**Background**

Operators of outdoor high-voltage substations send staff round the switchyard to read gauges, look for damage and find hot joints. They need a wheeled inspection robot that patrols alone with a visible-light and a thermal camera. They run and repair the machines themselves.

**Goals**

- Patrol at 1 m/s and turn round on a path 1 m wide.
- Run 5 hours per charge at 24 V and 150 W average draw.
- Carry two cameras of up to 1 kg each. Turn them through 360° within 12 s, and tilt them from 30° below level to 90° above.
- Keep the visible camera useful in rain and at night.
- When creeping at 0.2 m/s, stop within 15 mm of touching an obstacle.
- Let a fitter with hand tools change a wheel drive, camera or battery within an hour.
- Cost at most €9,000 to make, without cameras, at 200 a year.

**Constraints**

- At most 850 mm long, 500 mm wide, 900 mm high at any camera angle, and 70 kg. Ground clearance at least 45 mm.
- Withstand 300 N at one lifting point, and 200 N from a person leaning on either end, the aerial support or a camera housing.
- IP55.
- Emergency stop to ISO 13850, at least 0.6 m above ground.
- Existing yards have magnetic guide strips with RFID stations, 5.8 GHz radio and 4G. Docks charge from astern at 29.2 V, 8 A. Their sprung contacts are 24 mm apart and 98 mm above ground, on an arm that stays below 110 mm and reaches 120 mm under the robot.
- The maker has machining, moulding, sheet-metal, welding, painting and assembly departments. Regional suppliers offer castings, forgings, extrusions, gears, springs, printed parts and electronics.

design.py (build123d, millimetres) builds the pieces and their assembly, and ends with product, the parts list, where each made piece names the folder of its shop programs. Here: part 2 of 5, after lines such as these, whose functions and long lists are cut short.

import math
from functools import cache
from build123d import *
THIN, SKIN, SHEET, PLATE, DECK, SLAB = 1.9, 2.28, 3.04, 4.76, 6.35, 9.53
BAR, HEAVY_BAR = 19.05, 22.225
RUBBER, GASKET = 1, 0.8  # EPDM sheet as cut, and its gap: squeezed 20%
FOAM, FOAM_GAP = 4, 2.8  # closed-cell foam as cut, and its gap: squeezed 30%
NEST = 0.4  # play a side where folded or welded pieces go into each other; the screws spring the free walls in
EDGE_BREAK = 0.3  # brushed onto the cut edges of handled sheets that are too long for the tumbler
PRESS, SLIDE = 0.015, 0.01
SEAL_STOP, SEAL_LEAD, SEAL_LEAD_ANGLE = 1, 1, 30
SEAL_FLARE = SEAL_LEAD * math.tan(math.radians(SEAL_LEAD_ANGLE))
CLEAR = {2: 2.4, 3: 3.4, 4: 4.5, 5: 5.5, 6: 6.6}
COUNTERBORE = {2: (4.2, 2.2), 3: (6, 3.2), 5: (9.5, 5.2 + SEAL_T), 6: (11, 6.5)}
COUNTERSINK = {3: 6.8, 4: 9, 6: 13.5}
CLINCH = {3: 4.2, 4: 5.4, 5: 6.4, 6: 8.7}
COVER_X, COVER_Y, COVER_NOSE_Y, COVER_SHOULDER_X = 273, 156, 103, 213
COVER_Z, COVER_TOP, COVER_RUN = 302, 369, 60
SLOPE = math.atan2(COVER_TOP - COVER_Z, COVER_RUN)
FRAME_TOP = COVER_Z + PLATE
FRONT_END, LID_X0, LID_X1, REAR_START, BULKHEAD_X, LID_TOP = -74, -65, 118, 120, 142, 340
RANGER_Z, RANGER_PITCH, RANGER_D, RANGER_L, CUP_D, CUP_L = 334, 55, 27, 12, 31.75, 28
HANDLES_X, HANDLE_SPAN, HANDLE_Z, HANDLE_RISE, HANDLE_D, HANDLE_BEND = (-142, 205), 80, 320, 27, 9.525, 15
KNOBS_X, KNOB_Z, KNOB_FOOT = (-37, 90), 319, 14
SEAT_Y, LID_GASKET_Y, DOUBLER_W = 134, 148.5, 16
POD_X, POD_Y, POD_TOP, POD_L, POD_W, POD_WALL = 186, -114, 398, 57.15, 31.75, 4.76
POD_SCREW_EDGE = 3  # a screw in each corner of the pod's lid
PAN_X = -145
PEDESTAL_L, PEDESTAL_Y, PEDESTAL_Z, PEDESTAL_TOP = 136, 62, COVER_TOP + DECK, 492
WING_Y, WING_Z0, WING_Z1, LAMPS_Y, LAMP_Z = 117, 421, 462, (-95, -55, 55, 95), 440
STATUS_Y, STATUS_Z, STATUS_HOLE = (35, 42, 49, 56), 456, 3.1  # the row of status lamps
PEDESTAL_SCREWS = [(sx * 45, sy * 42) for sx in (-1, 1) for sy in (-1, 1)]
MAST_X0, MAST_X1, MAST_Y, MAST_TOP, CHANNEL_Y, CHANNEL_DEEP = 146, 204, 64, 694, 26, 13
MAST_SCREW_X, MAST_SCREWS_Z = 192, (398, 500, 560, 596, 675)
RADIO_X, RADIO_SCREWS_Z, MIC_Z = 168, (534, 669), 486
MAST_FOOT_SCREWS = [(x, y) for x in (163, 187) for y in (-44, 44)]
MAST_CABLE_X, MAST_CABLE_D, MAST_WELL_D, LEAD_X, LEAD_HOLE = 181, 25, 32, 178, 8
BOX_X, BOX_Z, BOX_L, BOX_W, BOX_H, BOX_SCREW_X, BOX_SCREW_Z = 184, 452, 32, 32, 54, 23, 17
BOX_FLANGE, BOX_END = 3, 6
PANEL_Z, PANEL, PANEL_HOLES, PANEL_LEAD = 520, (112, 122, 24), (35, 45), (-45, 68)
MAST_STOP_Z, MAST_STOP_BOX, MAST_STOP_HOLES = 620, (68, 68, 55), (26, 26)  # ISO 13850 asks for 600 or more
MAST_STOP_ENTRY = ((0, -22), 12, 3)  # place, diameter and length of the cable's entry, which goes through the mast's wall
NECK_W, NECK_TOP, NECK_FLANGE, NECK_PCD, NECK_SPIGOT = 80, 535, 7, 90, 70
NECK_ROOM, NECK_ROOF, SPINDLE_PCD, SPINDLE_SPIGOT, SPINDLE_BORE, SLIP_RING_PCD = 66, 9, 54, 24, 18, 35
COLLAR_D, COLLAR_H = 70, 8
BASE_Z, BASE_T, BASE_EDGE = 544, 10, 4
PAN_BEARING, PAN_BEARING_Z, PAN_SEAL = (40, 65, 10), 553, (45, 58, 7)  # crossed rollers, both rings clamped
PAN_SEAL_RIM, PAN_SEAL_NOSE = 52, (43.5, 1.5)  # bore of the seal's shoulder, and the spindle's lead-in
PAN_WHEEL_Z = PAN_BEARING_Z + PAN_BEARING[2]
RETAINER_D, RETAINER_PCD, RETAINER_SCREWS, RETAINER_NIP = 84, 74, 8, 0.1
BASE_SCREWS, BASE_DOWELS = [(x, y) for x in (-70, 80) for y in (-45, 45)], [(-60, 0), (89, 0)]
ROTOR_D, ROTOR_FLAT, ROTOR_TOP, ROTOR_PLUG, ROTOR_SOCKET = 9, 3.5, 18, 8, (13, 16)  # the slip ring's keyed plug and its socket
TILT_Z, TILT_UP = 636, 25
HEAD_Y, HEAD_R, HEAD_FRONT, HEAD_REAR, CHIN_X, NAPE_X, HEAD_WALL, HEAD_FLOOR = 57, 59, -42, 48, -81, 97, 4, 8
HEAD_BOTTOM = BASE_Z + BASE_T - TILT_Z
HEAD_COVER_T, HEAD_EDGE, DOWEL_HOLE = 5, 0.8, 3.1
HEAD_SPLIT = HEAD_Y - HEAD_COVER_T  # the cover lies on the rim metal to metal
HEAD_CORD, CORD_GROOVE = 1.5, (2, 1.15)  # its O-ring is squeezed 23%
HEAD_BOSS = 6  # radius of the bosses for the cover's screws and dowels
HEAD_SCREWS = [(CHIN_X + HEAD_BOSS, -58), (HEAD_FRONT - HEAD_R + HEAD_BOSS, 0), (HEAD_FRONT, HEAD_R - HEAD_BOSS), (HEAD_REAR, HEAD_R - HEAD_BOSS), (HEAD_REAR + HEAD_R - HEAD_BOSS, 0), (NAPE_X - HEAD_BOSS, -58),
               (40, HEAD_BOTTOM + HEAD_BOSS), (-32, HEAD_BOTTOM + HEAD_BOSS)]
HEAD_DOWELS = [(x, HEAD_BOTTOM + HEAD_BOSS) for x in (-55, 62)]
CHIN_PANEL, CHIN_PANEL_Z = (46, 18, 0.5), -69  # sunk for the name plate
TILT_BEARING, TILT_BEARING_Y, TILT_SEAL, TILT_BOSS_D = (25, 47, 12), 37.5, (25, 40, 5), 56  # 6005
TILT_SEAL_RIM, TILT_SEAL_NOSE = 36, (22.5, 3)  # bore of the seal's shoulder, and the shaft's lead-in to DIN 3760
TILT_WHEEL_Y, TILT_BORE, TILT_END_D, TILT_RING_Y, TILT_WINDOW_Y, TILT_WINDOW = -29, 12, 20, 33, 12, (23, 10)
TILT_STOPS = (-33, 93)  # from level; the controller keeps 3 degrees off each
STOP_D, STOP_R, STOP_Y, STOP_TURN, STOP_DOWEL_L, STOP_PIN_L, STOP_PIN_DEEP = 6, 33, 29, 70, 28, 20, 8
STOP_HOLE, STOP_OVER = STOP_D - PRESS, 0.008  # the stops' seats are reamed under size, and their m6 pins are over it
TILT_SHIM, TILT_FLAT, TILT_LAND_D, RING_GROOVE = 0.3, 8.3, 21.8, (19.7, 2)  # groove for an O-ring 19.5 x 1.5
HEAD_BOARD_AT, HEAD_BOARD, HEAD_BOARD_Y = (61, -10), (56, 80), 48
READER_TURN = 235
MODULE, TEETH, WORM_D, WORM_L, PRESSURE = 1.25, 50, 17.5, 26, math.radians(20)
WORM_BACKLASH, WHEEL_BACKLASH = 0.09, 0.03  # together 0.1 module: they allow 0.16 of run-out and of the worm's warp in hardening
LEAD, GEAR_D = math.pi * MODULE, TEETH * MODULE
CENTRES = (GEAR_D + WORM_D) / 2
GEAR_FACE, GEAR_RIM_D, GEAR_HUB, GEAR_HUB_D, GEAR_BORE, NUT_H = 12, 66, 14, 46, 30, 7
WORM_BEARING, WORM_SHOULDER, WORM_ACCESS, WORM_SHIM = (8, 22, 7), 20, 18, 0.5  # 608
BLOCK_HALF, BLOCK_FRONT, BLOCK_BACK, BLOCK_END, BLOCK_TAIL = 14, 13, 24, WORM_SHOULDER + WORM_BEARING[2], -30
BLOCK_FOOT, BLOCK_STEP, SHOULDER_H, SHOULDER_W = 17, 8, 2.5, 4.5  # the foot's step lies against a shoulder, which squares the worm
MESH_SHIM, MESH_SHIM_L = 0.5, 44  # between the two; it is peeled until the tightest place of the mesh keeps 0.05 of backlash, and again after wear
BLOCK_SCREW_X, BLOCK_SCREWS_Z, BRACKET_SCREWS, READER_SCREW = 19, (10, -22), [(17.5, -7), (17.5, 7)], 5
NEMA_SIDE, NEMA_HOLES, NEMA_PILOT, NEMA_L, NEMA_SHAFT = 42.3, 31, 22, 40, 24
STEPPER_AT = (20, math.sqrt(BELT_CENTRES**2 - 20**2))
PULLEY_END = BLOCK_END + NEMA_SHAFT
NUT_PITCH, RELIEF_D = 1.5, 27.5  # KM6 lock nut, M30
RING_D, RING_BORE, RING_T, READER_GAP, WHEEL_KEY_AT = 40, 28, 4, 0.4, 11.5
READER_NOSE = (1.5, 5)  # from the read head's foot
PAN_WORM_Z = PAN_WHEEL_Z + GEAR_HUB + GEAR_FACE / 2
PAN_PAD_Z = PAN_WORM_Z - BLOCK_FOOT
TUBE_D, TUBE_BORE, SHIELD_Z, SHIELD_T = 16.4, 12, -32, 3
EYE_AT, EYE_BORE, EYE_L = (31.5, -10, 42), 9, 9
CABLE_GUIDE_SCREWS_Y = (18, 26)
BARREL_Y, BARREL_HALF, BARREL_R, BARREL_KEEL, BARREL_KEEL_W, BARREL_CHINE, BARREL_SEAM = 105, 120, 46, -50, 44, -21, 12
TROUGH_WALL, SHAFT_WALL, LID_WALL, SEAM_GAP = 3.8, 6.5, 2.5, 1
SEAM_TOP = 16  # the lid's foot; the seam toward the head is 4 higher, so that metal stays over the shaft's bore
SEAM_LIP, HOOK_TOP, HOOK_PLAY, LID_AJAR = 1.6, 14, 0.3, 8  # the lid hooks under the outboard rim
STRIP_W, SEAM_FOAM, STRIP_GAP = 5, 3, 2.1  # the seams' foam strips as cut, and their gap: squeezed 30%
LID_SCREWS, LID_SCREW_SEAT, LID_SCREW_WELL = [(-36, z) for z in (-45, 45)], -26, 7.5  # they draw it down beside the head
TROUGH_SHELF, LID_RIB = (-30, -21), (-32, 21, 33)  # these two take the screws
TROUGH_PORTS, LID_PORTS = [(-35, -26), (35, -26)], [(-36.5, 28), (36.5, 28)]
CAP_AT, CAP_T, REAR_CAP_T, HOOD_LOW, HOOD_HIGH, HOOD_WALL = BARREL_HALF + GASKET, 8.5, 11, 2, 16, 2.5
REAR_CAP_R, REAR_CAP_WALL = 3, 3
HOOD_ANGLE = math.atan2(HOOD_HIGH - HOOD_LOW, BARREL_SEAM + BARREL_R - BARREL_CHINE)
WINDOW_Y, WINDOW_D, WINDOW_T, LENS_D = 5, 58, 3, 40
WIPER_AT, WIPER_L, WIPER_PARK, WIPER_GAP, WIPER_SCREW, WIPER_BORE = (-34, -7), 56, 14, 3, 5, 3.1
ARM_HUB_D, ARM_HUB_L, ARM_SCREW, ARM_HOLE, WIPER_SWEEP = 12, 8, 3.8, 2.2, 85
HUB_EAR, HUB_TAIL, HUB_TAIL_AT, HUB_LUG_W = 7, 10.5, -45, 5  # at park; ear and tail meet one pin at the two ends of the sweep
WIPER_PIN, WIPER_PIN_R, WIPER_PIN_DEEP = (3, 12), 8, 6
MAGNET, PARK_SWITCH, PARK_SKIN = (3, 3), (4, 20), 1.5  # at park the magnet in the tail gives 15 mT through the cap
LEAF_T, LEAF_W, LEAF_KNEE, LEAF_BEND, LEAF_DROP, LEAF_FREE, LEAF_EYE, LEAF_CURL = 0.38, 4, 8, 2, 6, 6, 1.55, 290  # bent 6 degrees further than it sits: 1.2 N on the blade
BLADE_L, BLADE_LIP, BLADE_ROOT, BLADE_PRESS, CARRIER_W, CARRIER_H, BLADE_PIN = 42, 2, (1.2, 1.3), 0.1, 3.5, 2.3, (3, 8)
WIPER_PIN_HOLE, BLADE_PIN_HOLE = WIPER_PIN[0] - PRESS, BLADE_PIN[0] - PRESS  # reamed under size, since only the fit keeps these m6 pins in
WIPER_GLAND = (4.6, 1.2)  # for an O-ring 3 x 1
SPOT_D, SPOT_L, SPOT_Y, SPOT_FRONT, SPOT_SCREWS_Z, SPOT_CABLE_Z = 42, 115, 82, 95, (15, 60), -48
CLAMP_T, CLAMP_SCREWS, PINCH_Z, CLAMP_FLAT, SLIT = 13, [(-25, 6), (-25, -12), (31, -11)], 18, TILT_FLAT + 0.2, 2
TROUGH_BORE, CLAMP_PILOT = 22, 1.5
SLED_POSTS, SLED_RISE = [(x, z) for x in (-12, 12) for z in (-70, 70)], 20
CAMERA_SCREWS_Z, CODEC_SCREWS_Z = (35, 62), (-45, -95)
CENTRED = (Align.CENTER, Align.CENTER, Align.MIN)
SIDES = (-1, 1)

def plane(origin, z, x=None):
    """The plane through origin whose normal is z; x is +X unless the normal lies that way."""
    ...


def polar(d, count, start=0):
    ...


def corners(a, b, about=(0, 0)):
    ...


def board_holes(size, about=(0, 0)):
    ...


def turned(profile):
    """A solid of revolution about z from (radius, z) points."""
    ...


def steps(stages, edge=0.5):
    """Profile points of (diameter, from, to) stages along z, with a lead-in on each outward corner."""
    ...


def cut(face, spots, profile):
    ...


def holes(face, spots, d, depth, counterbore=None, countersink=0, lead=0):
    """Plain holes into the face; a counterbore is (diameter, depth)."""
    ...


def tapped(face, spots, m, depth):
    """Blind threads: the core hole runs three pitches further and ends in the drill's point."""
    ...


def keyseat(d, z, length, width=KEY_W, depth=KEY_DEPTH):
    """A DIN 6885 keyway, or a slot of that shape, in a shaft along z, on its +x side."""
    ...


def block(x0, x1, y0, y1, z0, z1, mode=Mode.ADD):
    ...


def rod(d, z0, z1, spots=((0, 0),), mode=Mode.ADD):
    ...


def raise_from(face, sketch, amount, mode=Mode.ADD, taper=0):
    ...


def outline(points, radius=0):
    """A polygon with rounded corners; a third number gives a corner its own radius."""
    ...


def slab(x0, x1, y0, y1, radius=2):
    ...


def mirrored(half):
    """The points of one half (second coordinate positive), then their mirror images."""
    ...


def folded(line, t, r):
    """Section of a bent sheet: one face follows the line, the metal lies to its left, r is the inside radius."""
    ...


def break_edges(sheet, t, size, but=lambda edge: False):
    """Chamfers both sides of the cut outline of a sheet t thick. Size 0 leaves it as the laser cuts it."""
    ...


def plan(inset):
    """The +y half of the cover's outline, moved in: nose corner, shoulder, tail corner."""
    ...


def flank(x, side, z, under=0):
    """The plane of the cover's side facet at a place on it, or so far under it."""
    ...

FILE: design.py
def make_lid_seat():
    """A mitred post under the lid's slope, tapped for a knob; the four of them set the gasket's squeeze."""
    slope = flank(0, 1, KNOB_Z, THIN)
    with BuildPart() as seat:
        block(-BAR / 2, BAR / 2, SEAT_Y - BAR / 2, SEAT_Y + BAR / 2, FRAME_TOP, LID_TOP)
        split(bisect_by=slope, keep=Keep.BOTTOM)
        tapped(slope, [(0, 0)], 5, 8.5)
    return seat.part


def make_lid_gasket():
    """Lies on the frame; the lid's ends press 30% off its height, its slopes 25% off its section."""
    y = SEAT_Y + BAR / 2 + 0.3
    with BuildPart() as gasket:
        raise_from(Plane.XY, slab(LID_X0 - 3, REAR_START - 0.2, -LID_GASKET_Y, LID_GASKET_Y, 1), FOAM)
        raise_from(Plane.XY, slab(LID_X0 + 7, LID_X1 - 7, -y, y, 3), FOAM, Mode.SUBTRACT)
    return gasket.part


def make_knob_washer():
    """Seals the lid's hole, keeps the knob from shaking loose, and grips its stud."""
    with BuildPart() as washer:
        rod(KNOB_FOOT, 0, RUBBER)
        rod(4.8, 0, RUBBER, mode=Mode.SUBTRACT)
    return washer.part


def make_handle_doubler():
    """Welded inside the skirt, it spreads a handle's load."""
    with BuildPart() as doubler:
        with BuildSketch():
            SlotCenterToCenter(HANDLE_SPAN, DOUBLER_W)
        extrude(amount=SHEET)
        holes(Plane.XY.offset(SHEET), [(s * HANDLE_SPAN / 2, 0) for s in SIDES], CLEAR[5], SHEET)
    return doubler.part


POST_H = COVER_TOP - SHEET - FRAME_TOP


def make_deck_post():
    with BuildPart() as post:
        Box(BAR, BAR, POST_H, align=CENTRED)
    return post.part


def make_ranger_cup():
    with BuildPart() as cup:
        rod(CUP_D, -CUP_L, CUP_L)
        rod(RANGER_D, -CUP_L, CUP_L, mode=Mode.SUBTRACT)
        split(bisect_by=plane((0, 0, 0), (0, math.cos(SLOPE), math.sin(SLOPE))), keep=Keep.BOTTOM)
    return cup.part


POD_Z = COVER_Z + (COVER_Y + POD_Y) * math.tan(SLOPE)
POD_SCREWS = corners(POD_L / 2 - POD_SCREW_EDGE, POD_W / 2 - POD_SCREW_EDGE)


def make_pod():
    with BuildPart() as pod:
        raise_from(Plane.XY.offset(-30), slab(-POD_L / 2, POD_L / 2, -POD_W / 2, POD_W / 2, 0), 30 + POD_TOP - POD_Z)
        block(POD_WALL - POD_L / 2, POD_L / 2 - POD_WALL, POD_WALL - POD_W / 2, POD_W / 2 - POD_WALL, -30, POD_TOP, Mode.SUBTRACT)
        split(bisect_by=plane((0, 0, 0), (0, -math.sin(SLOPE), math.cos(SLOPE))))
        tapped(Plane.XY.offset(POD_TOP - POD_Z), POD_SCREWS, 3, 8.5)
    return pod.part


def make_pod_lid():
    with BuildPart() as lid:
        raise_from(Plane.XY, slab(-POD_L / 2, POD_L / 2, -POD_W / 2, POD_W / 2, 1.5), PLATE)
        holes(Plane.XY.offset(PLATE), [(0, 0)], 8, PLATE)
        holes(Plane.XY.offset(PLATE), POD_SCREWS, CLEAR[3], PLATE)
    return lid.part


def make_handle():
    x = HANDLE_SPAN / 2
    with BuildPart() as handle:
        with BuildLine(Plane.XZ):
            FilletPolyline((-x, 0), (-x, HANDLE_RISE), (x, HANDLE_RISE), (x, 0), radius=HANDLE_BEND)
        with BuildSketch():
            with Locations((-x, 0)):
                Circle(HANDLE_D / 2)
        sweep()
        tapped(plane((0, 0, 0), (0, 0, -1)), [(-x, 0), (x, 0)], 5, 9.5)
    return handle.part


# ---------------------------------------------------------------- pedestal, about the pan axis
PEDESTAL_BEND = 2.3
WING_LINE = [(PEDESTAL_Y, PEDESTAL_Z), (PEDESTAL_Y, WING_Z0), (WING_Y, WING_Z0), (WING_Y, WING_Z1), (PEDESTAL_Y, WING_Z1), (PEDESTAL_Y, PEDESTAL_TOP - PLATE)]


def make_front_deck():
    nose, shoulder, _ = plan(COVER_RUN)
    top = Plane.XY.offset(DECK)
    with BuildPart() as deck:
        raise_from(Plane.XY, outline(mirrored([(x - PAN_X, y) for x, y in (nose, shoulder, (FRONT_END, shoulder[1]))]), 4), DECK)
        holes(top, PEDESTAL_SCREWS, CLINCH[6], DECK)
        holes(top, [(0, 0)], NECK_SPIGOT, DECK)
    return deck.part


def cross():
    rounds = (0, PEDESTAL_BEND, PEDESTAL_BEND + SKIN, 0, PEDESTAL_BEND, 0)
    half = [(*p, r) for p, r in zip(WING_LINE, rounds)]
    return outline(half + [(-y, z, r) for y, z, r in reversed(half)])


def make_pedestal_front():
    with BuildPart() as front:
        raise_from(Plane.XY, cross(), PLATE)
        holes(Plane.XY.offset(PLATE), [(y, LAMP_Z) for y in LAMPS_Y], 12, PLATE)  # M12 x 1
        holes(Plane.XY.offset(PLATE), [(y, STATUS_Z) for y in STATUS_Y], STATUS_HOLE, PLATE)
    return front.part


def make_pedestal_back():
    with BuildPart() as back:
        raise_from(Plane.XY, cross(), SKIN)
    return back.part


def pedestal_wall(line):
    length = PEDESTAL_L - PLATE - SKIN
    with BuildPart() as wall:
        raise_from(Plane.YZ.offset(-length / 2), folded(line, SKIN, PEDESTAL_BEND), length)
    return wall.part


def make_pedestal_side():
    """The wing is too narrow a U for the brake: side and shoulder are welded along its top edge."""
    return pedestal_wall([*WING_LINE[:3], (WING_Y, WING_Z1 - SKIN)])


def make_pedestal_shoulder():
    return pedestal_wall(WING_LINE[3:])


def make_pedestal_top():
    top = Plane.XY.offset(PLATE)
    with BuildPart() as plate:
        raise_from(Plane.XY, slab(-PEDESTAL_L / 2, PEDESTAL_L / 2, -PEDESTAL_Y, PEDESTAL_Y, 1), PLATE)
        holes(top, polar(NECK_PCD, 4), CLINCH[6], PLATE)
        holes(top, [(0, 0)], NECK_SPIGOT + 0.3, PLATE)
    return plate.part


# ---------------------------------------------------------------- mast
MAST_H, MAST_INSIDE = MAST_TOP - THIN - PEDESTAL_Z, MAST_Y - THIN
MAST_LINE = mirrored([(MAST_X1, MAST_Y), (MAST_X0, MAST_Y), (MAST_X0, CHANNEL_Y), (MAST_X0 + CHANNEL_DEEP, CHANNEL_Y)])
BOX_SCREWS = [(-BOX_SCREW_X, s * BOX_SCREW_Z) for s in SIDES]


def mast_side(side, under=0):
    """A side of the mast, with x along the robot's x."""
    return plane((0, side * (MAST_Y - under), 0), (0, side, 0))


def make_rear_deck():
    top, y = Plane.XY.offset(DECK), COVER_Y - COVER_RUN
    with BuildPart() as deck:
        raise_from(Plane.XY, slab(REAR_START - 1, COVER_X - COVER_RUN + 5, -y, y, 5), DECK)
        holes(top, MAST_FOOT_SCREWS, CLEAR[5], DECK)
        holes(top, [(MAST_CABLE_X, 0)], MAST_WELL_D, DECK)
    return deck.part


def make_mast_front(edge_break=EDGE_BREAK):
    with BuildPart() as mast:
        raise_from(Plane.XY.offset(PEDESTAL_Z), folded(MAST_LINE, THIN, 2), MAST_H)
        break_edges(mast, THIN, edge_break)
        for side in SIDES:
            wall = mast_side(side)
            holes(wall, [(MAST_SCREW_X, -side * z) for z in MAST_SCREWS_Z] + [(RADIO_X, -side * z) for z in RADIO_SCREWS_Z], CLEAR[3], THIN)
            holes(wall, [(BOX_X + x, -side * (BOX_Z + z)) for x, z in BOX_SCREWS], CLINCH[3], THIN)
            holes(wall, [(LEAD_X, -side * BOX_Z)], LEAD_HOLE, THIN)  # the aerial's lead
        holes(plane((MAST_X0 + CHANNEL_DEEP, 0, MIC_Z), (-1, 0, 0)), [(0, 0)], 12.2, THIN)
    return mast.part


def make_mast_back(edge_break=EDGE_BREAK):
    y, x, low = MAST_INSIDE - NEST, MAST_SCREW_X - 8, PEDESTAL_Z + PLATE + 0.5
    with BuildPart() as back:
        raise_from(Plane.XY.offset(low), folded([(x, -y), (MAST_X1, -y), (MAST_X1, y), (x, y)], THIN, 2), MAST_TOP - THIN - 0.3 - low)
        break_edges(back, THIN, edge_break)
        for side in SIDES:
            holes(mast_side(side, MAST_Y - y), [(MAST_SCREW_X, -side * z) for z in MAST_SCREWS_Z], CLINCH[3], THIN)
        wall = plane((MAST_X1, 0, PANEL_Z), (1, 0, 0))
        holes(wall, corners(*PANEL_HOLES), CLEAR[4], THIN)
        holes(wall, [PANEL_LEAD], LEAD_HOLE, THIN)
        holes(MAST_STOP_SEAT, corners(*MAST_STOP_HOLES), CLEAR[4], THIN)
        holes(MAST_STOP_SEAT, [MAST_STOP_ENTRY[0]], MAST_STOP_ENTRY[1] + 0.4, THIN)
    return back.part


def make_mast_cap():
    with BuildPart() as cap:
        raise_from(Plane.XY, outline([(*p, r) for p, r in zip(MAST_LINE, (1, 2 + THIN, 2 + THIN, 2, 2, 2 + THIN, 2 + THIN, 1))]), THIN)
    return cap.part


def make_mast_foot():
    x, top = MAST_X0 + THIN, Plane.XY.offset(PLATE)
    with BuildPart() as foot:
        half = [(MAST_X1, MAST_INSIDE, 1), (x, MAST_INSIDE, 2), (x, CHANNEL_Y + THIN, 2), (x + CHANNEL_DEEP, CHANNEL_Y + THIN, 2 + THIN)]
        raise_from(Plane.XY, outline(mirrored(half)), PLATE)
        holes(top, MAST_FOOT_SCREWS, CLINCH[5], PLATE)
        holes(top, [(MAST_CABLE_X, 0)], MAST_WELL_D, PLATE)
    return foot.part


def make_aerial_box():
    """Stands on the mast's side (z = 0); tapped at both ends, so that one piece serves left and right."""
    x, y = BOX_L / 2, BOX_H / 2
    with BuildPart() as box:
        raise_from(Plane.XY, slab(-BOX_SCREW_X - 6, x, -y, y, 2), BOX_FLANGE)
        raise_from(Plane.XY, slab(-x, x, -y, y, 2), BOX_W)
        raise_from(Plane.XY, slab(3 - x, x - 3, BOX_END - y, y - BOX_END, 6), BOX_W - BOX_END, Mode.SUBTRACT)
        holes(Plane.XY.offset(BOX_FLANGE), BOX_SCREWS, CLEAR[3], BOX_FLANGE)
        for s in SIDES:
            holes(plane((0, s * y, BOX_W / 2), (0, s, 0)), [(0, 0)], 8, BOX_END)
    return box.part


# ---------------------------------------------------------------- pan joint
NECK_H = NECK_TOP - PEDESTAL_TOP


def make_neck():
    screws, under = polar(NECK_PCD, 4), plane((0, 0, NECK_H - NECK_ROOF), (0, 0, -1))
    with BuildPart() as neck:
        with BuildSketch() as flange:
            RectangleRounded(NECK_W + 6, NECK_W + 6, 11)
            with Locations(*screws):
                Circle(12)
            fillet([v for v in flange.vertices() if min(abs(v.X), abs(v.Y)) < 13 and max(abs(v.X), abs(v.Y)) < NECK_PCD / 2], 12)
        extrude(amount=NECK_FLANGE)
        with BuildSketch():
            RectangleRounded(NECK_W, NECK_W, 8)
            with Locations(*polar(NECK_PCD + 5, 4)):
                Circle(10, mode=Mode.SUBTRACT)
        extrude(amount=NECK_H)
        rod(NECK_SPIGOT, -2, 0)
        rod(NECK_ROOM, -2, NECK_H - NECK_ROOF, mode=Mode.SUBTRACT)
        holes(Plane.XY.offset(NECK_FLANGE), screws, CLEAR[6], NECK_FLANGE)
        holes(Plane.XY.offset(NECK_H), [(0, 0)], SPINDLE_SPIGOT, NECK_ROOF, lead=0.5)
        holes(under, polar(SPINDLE_PCD, 4, 45), CLEAR[5], NECK_ROOF)
        holes(under, polar(SLIP_RING_PCD, 3), 5, NECK_ROOF)
    return neck.part


PAN_NUT_Z = PAN_WHEEL_Z + GEAR_HUB + GEAR_FACE
PAN_READER_Z = PAN_WORM_Z + BLOCK_HALF
PAN_RING_Z = PAN_READER_Z + (sum(READER_NOSE) - RING_T) / 2  # centred on the read head's nose


def make_spindle():
    """Stands still on the neck; the head turns round it."""
    seat, wheel, nut, ring = (z - NECK_TOP for z in (PAN_BEARING_Z, PAN_WHEEL_Z - 0.5, PAN_NUT_Z, PAN_RING_Z))
    bore, end, (tip, lead) = SPINDLE_BORE / 2, ring + RING_T, PAN_SEAL_NOSE
    with BuildPart() as spindle:
        foot = steps([(SPINDLE_SPIGOT - 0.03, -4, 0), (COLLAR_D, 0, COLLAR_H), (PAN_SEAL[0], COLLAR_H, seat)])[:-2]
        stem = steps([(PAN_BEARING[0] - SLIDE, seat, wheel), (GEAR_BORE - 0.03, wheel, nut - 3), (RELIEF_D, nut - 3, nut - 0.5), (GEAR_BORE, nut - 0.5, ring), (RING_BORE - 0.04, ring, end)])[2:]
        nose = [(PAN_SEAL[0] / 2, seat - lead), (tip / 2, seat), ((PAN_BEARING[0] - SLIDE) / 2, seat)]
        add(turned([(bore, -3.5), (bore + 0.5, -4), *foot, *nose, *stem, (bore + 0.5, end), (bore, end - 0.5)]))
        keyseat(GEAR_BORE, PAN_WHEEL_Z + WHEEL_KEY_AT - NECK_TOP, 16)
        holes(Plane.XY.offset(COLLAR_H), polar(SPINDLE_PCD, 4, 45), 5, COLLAR_H)
    return spindle.part


PAN_BLOCK_SCREWS = [(CENTRES + BLOCK_SCREW_X, -z) for z in BLOCK_SCREWS_Z]
BLOCK_SCREW_GRIP = 4.8
SHOULDER_X, PAD_X = CENTRES + BLOCK_STEP - MESH_SHIM, CENTRES + BLOCK_BACK + 3
RETAINER_SPOTS = polar(RETAINER_PCD, RETAINER_SCREWS, 180 / RETAINER_SCREWS)


def block_pad(low, high):
    """Pad and shoulder for a worm block, seen from above: the wheel's axis is at the origin."""
    near = SHOULDER_X - SHOULDER_W
    return outline([(near, low), (PAD_X, low, 6), (PAD_X, high, 6), (near, high)]), slab(near, SHOULDER_X, low, high, 0)


def seal_seat(seal, rim, start, mouth):
    """Profile of a lip seal's seat, from the far side of its shoulder to its mouth."""
    r, stop = seal[1] / 2, start + SEAL_STOP
    return [(rim / 2, start), (rim / 2, stop), (r, stop), (r, mouth - SEAL_LEAD), (r + SEAL_FLARE, mouth)]


def make_head_base():
    """Floor of the head, with the pan bearing's boss and the pad for the worm block."""
    top, seat, foot = (z - BASE_Z for z in (PAN_WHEEL_Z - RETAINER_NIP, PAN_BEARING_Z, PAN_PAD_Z))
    under, bore, ends = plane((0, 0, 0), (0, 0, -1)), (PAN_BEARING[1] + SLIDE) / 2, (-20, -BLOCK_TAIL)
    with BuildPart() as base:
        raise_from(Plane.XY, slab(CHIN_X + 1, NAPE_X - 1, 1 - HEAD_Y, HEAD_Y - 1, 7), BASE_T)
        chamfer(base.edges().group_by(Axis.Z)[0], BASE_EDGE)
        with BuildSketch() as boss:
            Circle(RETAINER_D / 2)
            add(slab(0, PAD_X, *ends, 6))
            fillet([v for v in boss.vertices() if abs(math.hypot(v.X, v.Y) - RETAINER_D / 2) < 0.01 and v.X > 0 and abs(v.Y) > 1], 10)
        extrude(amount=top)
        for shape, height in zip(block_pad(*ends), (foot, foot + SHOULDER_H)):
            raise_from(Plane.XY, shape, height)
        cut(Plane.XY, [(0, 0)], [(0, 0), *seal_seat(PAN_SEAL, PAN_SEAL_RIM, 0, seat), (bore, seat), (bore, top - 0.5), (bore + 0.5, top), (0, top)])
        tapped(Plane.XY.offset(top), RETAINER_SPOTS, 3, 9)
        holes(Plane.XY.offset(BASE_T), BASE_DOWELS, 3, 6)
        holes(under, [(x, -y) for x, y in BASE_SCREWS], CLEAR[5], BASE_T, COUNTERBORE[5])
        holes(under, [(x, -y) for x, y in PAN_BLOCK_SCREWS], CLEAR[5], foot, (COUNTERBORE[5][0], foot - BLOCK_SCREW_GRIP))
    return base.part


def make_bearing_retainer():
    """Clamps the pan bearing's outer ring."""
    with BuildPart() as retainer:
        rod(RETAINER_D, 0, PLATE)
        rod(PAN_SEAL[1], 0, PLATE, mode=Mode.SUBTRACT)
        holes(Plane.XY.offset(PLATE), RETAINER_SPOTS, CLEAR[3], PLATE, countersink=COUNTERSINK[3])
    return retainer.part


ROTOR_SOCKET_Z = NECK_TOP - NECK_ROOF + ROTOR_TOP - ROTOR_PLUG
CABLE_GUIDE_SCREWS = [(CENTRES + BLOCK_SCREW_X, y) for y in CABLE_GUIDE_SCREWS_Y]


def make_cable_guide():
    """Turns with the head. Its tube lines the spindle and carries the slip ring's socket, its shield keeps the leads off the encoder ring, and they are tied in its eye."""
    top, foot, low = SHIELD_Z + SHIELD_T, PAN_READER_Z - TILT_Z, ROTOR_SOCKET_Z - TILT_Z
    (x, y, z), half, far = EYE_AT, EYE_L / 2, CENTRES + BLOCK_BACK
    sides = CABLE_GUIDE_SCREWS_Y[0] - 4, CABLE_GUIDE_SCREWS_Y[1] + 4
    with BuildPart() as guide:
        with BuildSketch(Plane.XY.offset(SHIELD_Z)):
            Circle(RING_D / 2)
            add(outline([(0, y - half, 0), (x + half, y - half, 0), (x + half, sides[0]), (far, sides[0], 0), (far, sides[1], 0), (15, sides[1]), (0, 10, 0)], 3))
        extrude(amount=SHIELD_T)
        block(far - 11, far, *sides, foot, top)
        block(x - half, x + half, y - half, y + half, top, z)
        rod(TUBE_D, low, top)
        rod(TUBE_BORE, low, top, mode=Mode.SUBTRACT)
        fillet(guide.edges().filter_by(GeomType.CIRCLE).filter_by(lambda e: abs(e.radius - TUBE_BORE / 2) < 0.01).sort_by(Axis.Z)[-1], SHIELD_T)
        holes(plane((0, 0, low), (0, 0, -1)), [(0, 0)], ROTOR_SOCKET[0] + 0.3, ROTOR_SOCKET[1])
        eye = plane((x - half, y, z), (1, 0, 0))
        add(eye.location * make_ring(EYE_BORE, EYE_BORE + 6, EYE_L))
        cut(eye, [(0, 0)], [(0, 0), (EYE_BORE / 2 + 1.5, 0), (EYE_BORE / 2, 1.5), (EYE_BORE / 2, EYE_L - 1.5), (EYE_BORE / 2 + 1.5, EYE_L), (0, EYE_L)])
        holes(Plane.XY.offset(top), CABLE_GUIDE_SCREWS, CLEAR[3], top - foot, COUNTERBORE[3])
    return guide.part


# ---------------------------------------------------------------- head housing, about the tilt axis
TILT_BLOCK_SCREWS = [(-CENTRES - BLOCK_SCREW_X, -z) for z in BLOCK_SCREWS_Z]
READER_SPOTS = [(CENTRES + BLOCK_SCREW_X, s * READER_SCREW) for s in SIDES]
TILT_READER_SCREWS = [tuple(Vector(p).rotate(Axis.Z, READER_TURN))[:2] for p in READER_SPOTS]
TILT_PAD_Y, TILT_PAD_ENDS = TILT_WHEEL_Y - BLOCK_FOOT, (BLOCK_TAIL, 18)
STOP_SHORT = math.degrees(math.asin(STOP_D / STOP_R))  # the dowel in the shaft meets a pin so far short of the pin's centre
STOP_ANGLES = [90 + STOP_TURN - tilt - s * STOP_SHORT for tilt, s in zip(TILT_STOPS, SIDES)]
STOP_PINS = [polar(2 * STOP_R, 1, angle)[0] for angle in STOP_ANGLES]


def cheek(y):
    """The plane across the head at y, with the robot's x and z as its axes; its normal is -y."""
    return Plane.XZ.offset(-y)


def head_profile(wall=0, floor=0):
    """Side view of the head: a round-ended drum on a box."""
    with BuildSketch() as side:
        with Locations(((HEAD_FRONT + HEAD_REAR) / 2, 0)):
            SlotCenterToCenter(HEAD_REAR - HEAD_FRONT, 2 * (HEAD_R - wall))
        add(slab(CHIN_X + wall, NAPE_X - wall, HEAD_BOTTOM + floor, 0, 0))
        fillet([v for v in side.vertices() if HEAD_BOTTOM + floor + 1 < v.Y < -1], 6 + wall)
        fillet(side.vertices().group_by(Axis.Y)[0], 3 if wall else 1)
    return side.sketch


def head_room():
    bosses = HEAD_SCREWS + HEAD_DOWELS
    with BuildSketch() as room:
        add(head_profile(HEAD_WALL, HEAD_FLOOR))
        with Locations(*bosses):
            Circle(HEAD_BOSS, mode=Mode.SUBTRACT)
        fillet([v for v in room.vertices() if any(abs(math.dist((v.X, v.Y), p) - HEAD_BOSS) < 0.01 and abs(v.Y - p[1]) > 0.01 for p in bosses)], 2)
    return room.sketch


def cord_line(aside=0):
    """The O-ring runs along the middle of the shell's wall, inside all screws and dowels."""
    with BuildSketch() as inside:
        add(head_room())
        offset(amount=HEAD_WALL / 2 + aside)
    return inside.sketch


def bearing_seat(side):
    """Cuts a side of the head for the tilt bearing, which goes in from inside, and for the seal, which goes over the shaft from outside."""
    r, inner, stop = (TILT_BEARING[1] - PRESS) / 2, TILT_BEARING_Y + 1, TILT_BEARING_Y + TILT_BEARING[2]
    cut(plane((0, 0, 0), (0, side, 0)), [(0, 0)], [(0, inner), (r + 0.5, inner), (r, inner + 0.5), (r, stop), *seal_seat(TILT_SEAL, TILT_SEAL_RIM, stop, HEAD_Y), (0, HEAD_Y)])

def head_casting(stock=0):
    """The shell as it is cast, with machining stock on its rim, foot and bosses."""
    pad, shoulder = (Rot(0, 0, 180) * shape for shape in block_pad(*TILT_PAD_ENDS))
    with BuildPart() as shell:
        raise_from(cheek(-HEAD_Y), head_profile(), -(HEAD_Y + HEAD_SPLIT + stock))
        chamfer(shell.edges().group_by(Axis.Y)[0], HEAD_EDGE)
        raise_from(cheek(HEAD_WALL - HEAD_Y), head_room(), -2 * HEAD_Y, Mode.SUBTRACT)
        with BuildSketch(cheek(stock - TILT_BEARING_Y - 1)):
            Circle(TILT_BOSS_D / 2)
        extrude(amount=HEAD_Y - TILT_BEARING_Y - 3 + stock)
        raise_from(cheek(2 - HEAD_Y), pad, 2 - HEAD_Y - TILT_PAD_Y - (SHOULDER_H if stock else 0))
        fillet(shell.edges().filter_by_position(Axis.Y, HEAD_WALL - HEAD_Y - 0.01, HEAD_WALL - HEAD_Y + 0.01).filter_by(lambda e: e.bounding_box().size.Y < 0.01), 0.6)
        raise_from(cheek(TILT_PAD_Y), shoulder, -SHOULDER_H)
        if stock:
            block(CHIN_X + 1, NAPE_X - 1, HEAD_EDGE - HEAD_Y, HEAD_SPLIT + stock, HEAD_BOTTOM - stock, HEAD_BOTTOM)
    return shell.part


def make_head_shell():
    rim, under = plane((0, HEAD_SPLIT, 0), (0, 1, 0)), plane((0, 0, HEAD_BOTTOM), (0, 0, -1))
    with BuildPart() as shell:
        add(head_casting())
        bearing_seat(-1)
        with BuildSketch(Plane.XY.offset(HEAD_BOTTOM)):  # passes the pan bearing and its drive
            Circle(RETAINER_D / 2 + 1)
            add(outline([(0, 0, 0), (23, 0, 0), (23, -52.2), (72, -52.2), (72, -38.5), (85, -38.5), (85, 38.5), (0, 38.5, 0)], 4.5))
        extrude(amount=2 * HEAD_BOSS + 0.5, mode=Mode.SUBTRACT)
        holes(under, [(x, -y) for x, y in BASE_SCREWS], 5, HEAD_FLOOR)
        holes(under, BASE_DOWELS, DOWEL_HOLE, 6)
        tapped(rim, [(x, -z) for x, z in HEAD_SCREWS], 4, 9)
        holes(rim, [(x, -z) for x, z in HEAD_DOWELS], 3, 7)
        holes(cheek(-HEAD_Y), TILT_BLOCK_SCREWS, CLEAR[5], HEAD_Y + TILT_PAD_Y, (COUNTERBORE[5][0], HEAD_Y + TILT_PAD_Y - BLOCK_SCREW_GRIP))
        with BuildSketch(Plane.YZ.offset(CHIN_X)):
            with Locations((0, CHIN_PANEL_Z)):
                RectangleRounded(*CHIN_PANEL[:2], 2.5)
        extrude(amount=CHIN_PANEL[2], mode=Mode.SUBTRACT)
    return shell.part


def make_head_cover():
    inner, outer, boss = HEAD_SPLIT, plane((0, HEAD_Y, 0), (0, 1, 0)), TILT_BEARING_Y + 1
    posts = board_holes(HEAD_BOARD, HEAD_BOARD_AT)
    with BuildPart() as cover:
        raise_from(cheek(HEAD_Y), head_profile(), HEAD_COVER_T)
        chamfer(cover.edges().group_by(Axis.Y)[-1], HEAD_EDGE)
        raise_from(cheek(inner), cord_line(CORD_GROOVE[0] / 2) - cord_line(-CORD_GROOVE[0] / 2), -CORD_GROOVE[1], Mode.SUBTRACT)
        with BuildSketch(cheek(boss)) as pads:
            for pin in STOP_PINS:
                SlotCenterPoint(Vector(pin) / 2, pin, 2 * STOP_D)
            Circle(TILT_BOSS_D / 2)
            fillet([v for v in pads.vertices() if abs(math.hypot(v.X, v.Y) - TILT_BOSS_D / 2) < 0.01 and abs(v.Y) > 0.01], 6)
            with Locations(Rot(0, 0, READER_TURN) * Pos(CENTRES + BLOCK_SCREW_X, 0)):
                SlotCenterToCenter(2 * READER_SCREW, 8, rotation=90)
        extrude(amount=boss - inner)
        with BuildSketch(cheek(HEAD_BOARD_Y)):
            with Locations(*posts):
                Circle(3.2)
        extrude(amount=HEAD_BOARD_Y - inner)
        bearing_seat(1)
        holes(outer, [(x, -z) for x, z in HEAD_SCREWS], CLEAR[4], HEAD_COVER_T, countersink=COUNTERSINK[4])
        holes(cheek(inner), HEAD_DOWELS, DOWEL_HOLE, 3.7)
        holes(cheek(boss), STOP_PINS, STOP_HOLE, STOP_PIN_DEEP)
        tapped(cheek(boss), TILT_READER_SCREWS, 3, 7)
        tapped(cheek(HEAD_BOARD_Y), posts, 3, 5.5)
    return cover.part


def make_head_gasket():
    """An O-ring, as it lies in the cover's groove."""
    line = cord_line().wire()
    with BuildPart() as gasket:
        with BuildSketch(Plane(line @ 0, z_dir=line % 0)):
            Circle(HEAD_CORD / 2)
        sweep(path=line)
    return gasket.part


TILT_COLLAR_Y = TILT_WHEEL_Y - GEAR_FACE / 2
TILT_NUT_Y = TILT_COLLAR_Y + GEAR_FACE + GEAR_HUB
TILT_SHOULDER = BARREL_Y - BARREL_R
TILT_END, TILT_LAND_END = TILT_SHOULDER + SHAFT_WALL + CLAMP_T, TILT_SHOULDER + SHAFT_WALL - CLAMP_PILOT  # the clamp's pilot stops on the land's end
TILT_FLAT_AT, TILT_GROOVE_AT = TILT_LAND_END - 0.2, TILT_SHOULDER + SEAL_LEAD + 0.2
STOP_SEAT = plane((0, 0, STOP_Y), (*polar(2, 1, -STOP_TURN)[0], 0)).offset(RING_BORE / 2)


def make_tilt_shaft():
    """Along z, which is the robot's y. The cables enter by the window, which is on top when the cameras are level, and leave by both ends."""
    seat, end, bore, y, nut = TILT_BEARING[0] - SLIDE, TILT_END_D - 0.03, TILT_BORE / 2, TILT_BEARING_Y, TILT_NUT_Y
    (tip, lead), land = TILT_SEAL_NOSE, TILT_LAND_D / 2
    stub = [(seat / 2, TILT_SHOULDER - lead), (tip / 2, TILT_SHOULDER), (land, TILT_SHOULDER), (land, TILT_LAND_END), (end / 2, TILT_LAND_END),
            (end / 2, TILT_END - 0.5), (end / 2 - 0.5, TILT_END), (bore + 0.5, TILT_END), (bore, TILT_END - 0.5)]
    with BuildPart() as shaft:
        stages = [(seat, -TILT_SHOULDER, -y), (31, -y, 0.5 - y), (38, 0.5 - y, TILT_COLLAR_Y), (GEAR_BORE - 0.03, TILT_COLLAR_Y, nut - 3), (RELIEF_D, nut - 3, nut - 0.5),
                  (GEAR_BORE, nut - 0.5, nut + NUT_H + 0.5), (RING_BORE - 0.04, nut + NUT_H + 0.5, y - TILT_SHIM), (seat, y - TILT_SHIM, TILT_SHOULDER)]
        add(turned([*[(r, -z) for r, z in stub[::-1]], *steps(stages)[2:-2], *stub]))
        keyseat(GEAR_BORE, TILT_COLLAR_Y + WHEEL_KEY_AT, 16)
        keyseat(RING_BORE, TILT_WINDOW_Y, *TILT_WINDOW, RING_BORE / 2)
        holes(STOP_SEAT, [(0, 0)], STOP_HOLE, RING_BORE / 2)
        (root, wide), r = RING_GROOVE, TILT_END_D
        for s in SIDES:
            near, far = s * TILT_GROOVE_AT, s * (TILT_GROOVE_AT + wide)
            cut(Plane.XY, [(0, 0)], [(root / 2, near), (r, near), (r, far), (root / 2, far)])
            block(TILT_FLAT, r, -r, r, *sorted((s * TILT_FLAT_AT, s * TILT_END)), Mode.SUBTRACT)  # drives the barrel's clamp
    return shaft.part


# ---------------------------------------------------------------- worm drive: worm along z, wheel on -x, foot on -y
WORM_ROOT = WORM_D / 2 - 1.25 * MODULE
WORM_TIP_W = LEAD / 2 + WORM_BACKLASH - 2.5 * MODULE * math.tan(PRESSURE)
WORM_NECK, WORM_FLAT, WORM_FLAT_L, WORM_SEAT = 12, 3.5, 8, WORM_BEARING[0] + 0.005  # the seats are k5, ground


def worm_outline():
    journal, half = WORM_BEARING[0], WORM_L / 2
    stages = [(WORM_SEAT, -BLOCK_END, -WORM_SHOULDER), (WORM_NECK, -WORM_SHOULDER, -half), (WORM_D + 2 * MODULE, -half, half), (WORM_NECK, half, WORM_SHOULDER),
              (WORM_SEAT, WORM_SHOULDER, BLOCK_END), (journal - 0.03, BLOCK_END, PULLEY_END)]
    return [(0, -BLOCK_END), *steps(stages, 0.4), (0, PULLEY_END)]


def make_worm():
    """One start, right-handed; the groove crosses +x at z = 0."""
    tip, journal = WORM_D / 2 + MODULE, WORM_BEARING[0]
    wide = WORM_TIP_W / 2 + (tip + 0.2 - WORM_ROOT) * math.tan(PRESSURE)
    with BuildPart() as groove:
        with BuildLine():
            Helix(LEAD, LEAD, WORM_D / 2)
        with BuildSketch(Plane.XZ):
            Polygon((WORM_ROOT, -WORM_TIP_W / 2), (tip + 0.2, -wide), (tip + 0.2, wide), (WORM_ROOT, WORM_TIP_W / 2), align=None)
        sweep(is_frenet=True)
    with BuildPart() as worm:
        add(Rot(0, 0, 90) * turned(worm_outline()))
        for k in range(-4, 4):
            add(Pos(0, 0, k * LEAD) * groove.part, mode=Mode.SUBTRACT)
        block(WORM_FLAT, journal, -journal, journal, PULLEY_END - WORM_FLAT_L, PULLEY_END, Mode.SUBTRACT)  # for the pulley's set screw
    return worm.part


def make_worm_block():
    r, end, floor = (WORM_BEARING[1] + SLIDE) / 2, Plane.XY.offset(BLOCK_END), -BLOCK_END - WORM_SHIM
    with BuildPart() as case:
        block(-BLOCK_FRONT, BLOCK_BACK, -BLOCK_HALF, BLOCK_HALF, BLOCK_TAIL, BLOCK_END)
        block(BLOCK_STEP, BLOCK_BACK, -BLOCK_FOOT, -BLOCK_HALF, BLOCK_TAIL, BLOCK_END)
        cut(Plane.XY, [(0, 0)], [(0, BLOCK_END), (r + 0.5, BLOCK_END), (r, BLOCK_END - 0.5), (r, floor), (WORM_ACCESS / 2, floor), (WORM_ACCESS / 2, BLOCK_TAIL), (0, BLOCK_TAIL)])
        raise_from(cheek(-BLOCK_HALF), slab(-2 * BLOCK_HALF, -6, -WORM_SHOULDER - 0.5, WORM_SHOULDER + 0.5, 6), -2 * BLOCK_HALF, Mode.SUBTRACT)  # window for the wheel
        tapped(end, BRACKET_SCREWS, 4, 8.5)
        tapped(cheek(-BLOCK_FOOT), [(BLOCK_SCREW_X, z) for z in BLOCK_SCREWS_Z], 5, 12.5)
        tapped(plane((0, BLOCK_HALF, 0), (0, 1, 0)), [(BLOCK_SCREW_X, y) for y in (-READER_SCREW, READER_SCREW, *CABLE_GUIDE_SCREWS_Y)], 3, 8)
    return case.part


def make_mesh_shim():
    with BuildPart() as shim:
        Box(MESH_SHIM_L, SHOULDER_H, MESH_SHIM, align=CENTRED)
    return shim.part


BELT_TURN = math.degrees(math.atan2(STEPPER_AT[1], STEPPER_AT[0]))


def make_motor_bracket():
    """Closes the worm's bearing bore and carries the stepper (NEMA 17) in slots that tension the belt."""
    (x, y), half = STEPPER_AT, NEMA_SIDE / 2 + 1
    with BuildPart() as bracket:
        with BuildSketch():
            add(outline([(-BLOCK_HALF, -BLOCK_HALF + 0.5), (BLOCK_BACK, -BLOCK_HALF + 0.5), (x + half, y - half), (x + half, y + half), (x - half, y + half), (x - half, y - half), (-BLOCK_HALF, BLOCK_HALF - 4)], 4))
            Circle(WORM_ACCESS / 2, mode=Mode.SUBTRACT)
            with Locations(*BRACKET_SCREWS):
                Circle(CLEAR[4] / 2, mode=Mode.SUBTRACT)
            with Locations(STEPPER_AT):
                SlotCenterToCenter(1.5, NEMA_PILOT + 0.4, rotation=BELT_TURN, mode=Mode.SUBTRACT)
            with Locations(*corners(NEMA_HOLES / 2, NEMA_HOLES / 2, STEPPER_AT)):
                SlotCenterToCenter(1.5, CLEAR[3], rotation=BELT_TURN, mode=Mode.SUBTRACT)
        extrude(amount=PLATE)
    return bracket.part


# ---------------------------------------------------------------- barrels: z forward, y up; the head is on -x
PORTS = TROUGH_PORTS + LID_PORTS
CAP_PROUD = 0.5
HOOK_X = BARREL_R - 2 * SEAM_LIP  # tip of the lid's hook
STRIPS_X = (STRIP_W / 2 - BARREL_R, HOOK_X - HOOK_PLAY - SEAM_LIP - STRIP_W / 2)
STRIP_Y, RIM_X, DAM_TOP = SEAM_TOP - STRIP_GAP, STRIPS_X[1] - STRIP_W / 2 - SEAM_LIP, SEAM_TOP + SEAM_LIP
LUG_SHORT = math.degrees(math.asin((HUB_LUG_W + WIPER_PIN[0]) / 2 / WIPER_PIN_R))  # a lug of the wiper's hub meets the pin so far short of its centre
WIPER_PIN_AT = HUB_TAIL_AT - WIPER_SWEEP - LUG_SHORT
WIPER_PIN_SPOT, PARK_SPOT = (tuple(Vector(WIPER_AT) + Vector(polar(2 * r, 1, angle)[0]))[:2] for r, angle in ((WIPER_PIN_R, WIPER_PIN_AT), (HUB_TAIL, HUB_TAIL_AT)))


def barrel_profile(inset=0):
    """Round top, upright sides and a chamfered keel."""
    turn = math.atan2(BARREL_CHINE - BARREL_KEEL, BARREL_R - BARREL_KEEL_W / 2)
    r, keel = BARREL_R - inset, BARREL_KEEL_W / 2 - inset * math.tan(turn / 2)
    chine, round_ = BARREL_CHINE + inset * math.tan(math.pi / 4 - turn / 2), max(5 - inset, 1)
    with BuildSketch() as section:
        add(outline([(r, BARREL_SEAM, 0), (-r, BARREL_SEAM, 0), (-r, chine), (-keel, BARREL_KEEL + inset), (keel, BARREL_KEEL + inset), (r, chine)], round_))
        with Locations((0, BARREL_SEAM)):
            with BuildLine():
                ThreePointArc((r, BARREL_SEAM), (0, BARREL_SEAM + r), (-r, BARREL_SEAM))
                Line((-r, BARREL_SEAM), (r, BARREL_SEAM))
        make_face()
    return section.sketch


def barrel_wall(wall, ports, y0, y1):
    """Section of an extruded half of the barrel, with its screw ports."""
    with BuildSketch() as section:
        add(barrel_profile())
        add(barrel_profile(wall), mode=Mode.SUBTRACT)
        with Locations(*ports):
            Circle(4.4)
        fillet([v for v in section.vertices() if any(abs(math.dist((v.X, v.Y), p) - 4.4) < 0.01 and abs(v.Y - p[1]) > 0.01 for p in ports)], 1)
        add(slab(-2 * BARREL_R, 2 * BARREL_R, y0, y1, 0), mode=Mode.INTERSECT)
    return section.sketch


def port_threads(ports):
    for s in SIDES:
        tapped(plane((0, 0, s * BARREL_HALF), (0, 0, s)), [(x, s * y) for x, y in ports], 3, 8.5)


def trough_section():
    """Toward the head the wall is thick, for the shaft's bore, and ends in a dam on which the lid stops. Outboard, a ledge takes the lid's hook."""
    out, wall, (shelf_x, shelf_y) = 2 * BARREL_R, SHAFT_WALL - BARREL_R, TROUGH_SHELF
    dam, rim, ledge, neck, low = STRIPS_X[0] + STRIP_W / 2, SEAM_TOP - HOOK_PLAY, HOOK_X + SEAM_LIP - HOOK_PLAY, HOOK_X - HOOK_PLAY, STRIP_Y - SEAM_LIP
    with BuildSketch() as section:
        add(barrel_wall(TROUGH_WALL, TROUGH_PORTS, 2 * BARREL_KEEL, BARREL_SEAM - SEAM_GAP))
        add(outline([(shelf_x, BARREL_KEEL), (shelf_x, shelf_y, 2), (wall, shelf_y, 1), (wall, DAM_TOP), (dam, DAM_TOP), (dam, STRIP_Y), (-out, STRIP_Y), (-out, BARREL_KEEL)]))
        add(outline([(neck, low + RIM_X - neck), (neck, HOOK_TOP), (ledge, HOOK_TOP), (ledge, rim), (RIM_X, rim), (RIM_X, low)]))
        with Locations((STRIPS_X[1], STRIP_Y)):
            Rectangle(STRIP_W, SEAM_FOAM, align=(Align.CENTER, Align.MIN), mode=Mode.SUBTRACT)
        add(barrel_profile(), mode=Mode.INTERSECT)
    return section.sketch


LID_PAD = BARREL_SEAM + BARREL_R - 4


def lid_section():
    """Hooked in outboard and swung shut, it squeezes both strips 30%; the dam then keeps it on its hook."""
    out, wall, (rib_x, rib_foot, rib_top) = 2 * BARREL_R, SHAFT_WALL - BARREL_R, LID_RIB
    heel, skirt_x = STRIPS_X[0] + STRIP_W / 2 - HOOK_PLAY, HOOK_X + SEAM_LIP
    with BuildSketch() as section:
        add(barrel_wall(LID_WALL, LID_PORTS, SEAM_TOP, 2 * BARREL_R))
        add(slab(-12, 12, LID_PAD, BARREL_SEAM + BARREL_R - 2.2, 0))
        add(outline([(-out, SEAM_TOP), (heel, SEAM_TOP), (heel, DAM_TOP), (wall, DAM_TOP), (wall, rib_foot, 1), (rib_x, rib_foot, 1), (rib_x, rib_top, 2), (-out, rib_top)]))
        add(outline([(out, BARREL_SEAM), (out, rib_foot), (HOOK_X, rib_foot), (RIM_X, DAM_TOP), (RIM_X, SEAM_TOP), (skirt_x, SEAM_TOP), (skirt_x, HOOK_TOP), (HOOK_X, HOOK_TOP), (HOOK_X, BARREL_SEAM)]))
        add(barrel_profile(), mode=Mode.INTERSECT)
    return section.sketch


def make_barrel_trough():
    """The same piece serves both barrels, turned end for end."""
    wall, r = plane((-BARREL_R, 0, 0), (-1, 0, 0), (0, 0, 1)), TROUGH_BORE / 2
    with BuildPart() as trough:
        raise_from(Plane.XY.offset(-BARREL_HALF), trough_section(), 2 * BARREL_HALF)
        port_threads(TROUGH_PORTS)
        cut(wall, [(0, 0)], [(0, 0), (r + SEAL_FLARE, 0), (r, -SEAL_LEAD), (r, -SHAFT_WALL), (0, -SHAFT_WALL)])
        holes(wall, CLAMP_SCREWS, CLEAR[4], SHAFT_WALL, countersink=COUNTERSINK[4])
        holes(cheek(BARREL_KEEL), LID_SCREWS, CLEAR[4], TROUGH_SHELF[1] - BARREL_KEEL, (LID_SCREW_WELL, LID_SCREW_SEAT - BARREL_KEEL))
        holes(cheek(BARREL_KEEL), SLED_POSTS, CLEAR[3], TROUGH_WALL, countersink=COUNTERSINK[3])
    return trough.part


def make_barrel_lid(lamp=False):
    with BuildPart() as lid:
        raise_from(Plane.XY.offset(-BARREL_HALF), lid_section(), 2 * BARREL_HALF)
        port_threads(LID_PORTS)
        tapped(cheek(LID_RIB[1]), LID_SCREWS, 4, 8.5)
        if lamp:  # this lid lies end for end, like its trough
            holes(cheek(LID_PAD), [(0, -z) for z in SPOT_SCREWS_Z], CLEAR[4], 5)
            holes(cheek(LID_PAD), [(0, -SPOT_CABLE_Z)], 8, 5)
    return lid.part


def make_lamp_lid():
    return make_barrel_lid(lamp=True)


def make_seam_strip():
    with BuildPart() as strip:
        block(-STRIP_W / 2, STRIP_W / 2, -BARREL_HALF, BARREL_HALF, 0, SEAM_FOAM)
    return strip.part


def make_cap_gasket():
    """A tab on each side closes the end of the seam and its strip."""
    with BuildPart() as gasket:
        with BuildSketch():
            add(barrel_profile())
            add(barrel_profile(TROUGH_WALL), mode=Mode.SUBTRACT)
            for s in SIDES:
                add(slab(*sorted((s * RIM_X, s * (BARREL_R - SEAM_LIP))), STRIP_Y - SEAM_FOAM, SEAM_TOP + SEAM_FOAM, 1))
            with Locations(*PORTS):
                Circle(4.4)
                Circle(CLEAR[3] / 2, mode=Mode.SUBTRACT)
        extrude(amount=RUBBER)
    return gasket.part


def hood_plane():
    return plane((0, BARREL_CHINE, CAP_T + HOOD_LOW), (0, -math.sin(HOOD_ANGLE), math.cos(HOOD_ANGLE)))


def make_front_cap(wiper=False):
    """Window plate with a rain hood that deepens toward the top."""
    face = Plane.XY.offset(CAP_T)
    with BuildPart() as cap:
        raise_from(Plane.XY, barrel_profile(-CAP_PROUD), CAP_T + HOOD_HIGH + 1)
        raise_from(face, barrel_profile(HOOD_WALL - CAP_PROUD), 2 * HOOD_HIGH, Mode.SUBTRACT)
        block(-2 * BARREL_R, 2 * BARREL_R, 2 * BARREL_KEEL, BARREL_CHINE + 3, CAP_T, CAP_T + 2 * HOOD_HIGH, Mode.SUBTRACT)
        split(bisect_by=hood_plane(), keep=Keep.BOTTOM)
        holes(face, [(0, WINDOW_Y)], WINDOW_D - 6, CAP_T, (WINDOW_D + 0.3, WINDOW_T))
        holes(face, PORTS, CLEAR[3], CAP_T, COUNTERBORE[3])
        if wiper:
            holes(plane((*WIPER_AT, 0), (0, 0, -1)), [(0, 0)], WIPER_BORE, CAP_T, WIPER_GLAND)
            holes(face, [(WIPER_AT[0], WIPER_AT[1] + s * WIPER_SCREW) for s in SIDES], CLEAR[2], CAP_T, COUNTERBORE[2])
            holes(face, [WIPER_PIN_SPOT], WIPER_PIN_HOLE, WIPER_PIN_DEEP)
            holes(plane((*PARK_SPOT, 0), (0, 0, -1)), [(0, 0)], PARK_SWITCH[0] + 0.1, CAP_T - PARK_SKIN)
    return cap.part


def make_wiper_cap():
    return make_front_cap(wiper=True)


def make_rear_cap():
    with BuildPart() as cap:
        raise_from(Plane.XY, barrel_profile(-CAP_PROUD), REAR_CAP_T)
        fillet(cap.edges().group_by(Axis.Z)[-1], REAR_CAP_R)
        raise_from(Plane.XY, slab(-28, 28, -34, 42, 12), REAR_CAP_T - REAR_CAP_WALL, Mode.SUBTRACT)  # room for the desiccant
        holes(Plane.XY.offset(REAR_CAP_T), PORTS, CLEAR[3], REAR_CAP_T, (COUNTERBORE[3][0], COUNTERBORE[3][1] + REAR_CAP_T - CAP_T))
    return cap.part


def make_window_bezel():
    """Black ring that fits the small germanium window into the cap."""
    r, lens = WINDOW_D / 2, LENS_D / 2 + 0.1
    with BuildPart() as bezel:
        add(turned([(lens - 2, 0), (r, 0), (r, WINDOW_T), (lens, WINDOW_T), (lens, 1), (lens - 2, 1)]))
    return bezel.part


def clamp_bore():
    with BuildSketch() as bore:
        Circle(TILT_END_D / 2)
        add(slab(-TILT_END_D, TILT_END_D, CLAMP_FLAT, TILT_END_D, 0), mode=Mode.SUBTRACT)
        fillet(bore.vertices().group_by(Axis.Y)[-1], 2.5)
    return bore.sketch


def make_tilt_clamp():
    """Slit collar inside the barrel; x forward, y up, z toward the barrel's wall, whose bore centres its pilot. The play at its flat lets both cameras be aimed alike."""
    top, bottom = 10, -19
    with BuildPart() as clamp:
        raise_from(Plane.XY, slab(-32, 38, bottom, top + 4, 2), CLAMP_T)
        rod(TROUGH_BORE - 0.03, CLAMP_T, CLAMP_T + CLAMP_PILOT)
        chamfer(clamp.edges().group_by(Axis.Z)[-1], 0.3)
        raise_from(Plane.XY, clamp_bore(), CLAMP_T + CLAMP_PILOT, Mode.SUBTRACT)
        block(0, 40, -SLIT / 2, SLIT / 2, 0, CLAMP_T + CLAMP_PILOT, Mode.SUBTRACT)
        holes(Plane.XY.offset(CLAMP_T), CLAMP_SCREWS, 4, CLAMP_T)
        holes(plane((PINCH_Z, top + 4, CLAMP_T / 2), (0, 1, 0)), [(0, 0)], 5, top + 4 - bottom, (CLEAR[5], top + 4))
    return clamp.part


def make_camera_sled():
    top = Plane.XY.offset(THIN)
    with BuildPart() as sled:
        raise_from(Plane.XY, slab(-24, 24, -112, 112, 3), THIN)
        holes(top, SLED_POSTS, CLINCH[3], THIN)
        holes(top, [(0, z) for z in CAMERA_SCREWS_Z + CODEC_SCREWS_Z], CLEAR[3], THIN)
    return sled.part


def make_lamp_saddle():
    """Sits on the lid's round; the lamp's flat foot lies on top."""
    z0, z1, top = SPOT_SCREWS_Z[0] - 12, SPOT_SCREWS_Z[1] + 12, SPOT_Y - SPOT_D / 2 + 1
    with BuildPart() as saddle:
        with BuildSketch(Plane.XY.offset(z0)):
            add(slab(-11, 11, BARREL_R, top, 0))
            with Locations((0, BARREL_SEAM)):
                Circle(BARREL_R, mode=Mode.SUBTRACT)
        extrude(amount=z1 - z0)
        holes(plane((0, top, 0), (0, 1, 0)), [(0, -z) for z in SPOT_SCREWS_Z], CLEAR[4], 8)
    return saddle.part


ARM_SPOTS = [(s * ARM_SCREW, 0) for s in SIDES]
EAR_SPOT, TAIL_SPOT = (polar(2 * r, 1, angle + WIPER_PARK)[0] for r, angle in ((HUB_EAR, WIPER_PIN_AT - LUG_SHORT), (HUB_TAIL, HUB_TAIL_AT)))
BLADE_AT, LEAF_SLOPE = WIPER_L - BLADE_L / 2, math.radians(LEAF_DROP)
LEAF_EYE_Z = -(BLADE_AT - LEAF_KNEE) * math.tan(LEAF_SLOPE) - LEAF_EYE / math.cos(LEAF_SLOPE)
BLADE_PIN_Z = WIPER_GAP + ARM_HUB_L + LEAF_EYE_Z  # above the glass


def make_wiper_hub():
    """It goes onto the shaft until the arm lies on the shaft's end, which sets the arm's height. Its lugs take a stalled motor's torque, so the leaf doesn't."""
    top, r = Plane.XY.offset(ARM_HUB_L), ARM_HUB_D / 2
    with BuildPart() as hub:
        with BuildSketch() as shape:
            Circle(r)
            for spot in (EAR_SPOT, TAIL_SPOT):
                SlotCenterPoint(Vector(spot) / 2, spot, HUB_LUG_W)
            fillet([v for v in shape.vertices() if abs(math.hypot(v.X, v.Y) - r) < 0.01 and abs(v.Y) > 0.01], 1.6)
        extrude(amount=ARM_HUB_L)
        holes(plane((*TAIL_SPOT, 0), (0, 0, -1)), [(0, 0)], MAGNET[0] + 0.1, MAGNET[1])
        holes(top, [(0, 0)], 3, ARM_HUB_L)
        holes(top, ARM_SPOTS, 2, ARM_HUB_L)
        holes(cheek(-ARM_HUB_D / 2), [(0, ARM_HUB_L / 2)], 3, ARM_HUB_D / 2)  # M3 set screw, on the shaft's flat
    return hub.part


def leaf_plan(length):
    with BuildSketch() as blank:
        Circle(ARM_HUB_D / 2)
        add(slab(-LEAF_W / 2, LEAF_W / 2, 0, length, 0))
        fillet([v for v in blank.vertices() if 0.1 < v.Y < ARM_HUB_D / 2], 1.5)
        with Locations(*ARM_SPOTS):
            Circle(ARM_HOLE / 2, mode=Mode.SUBTRACT)
    return blank.sketch
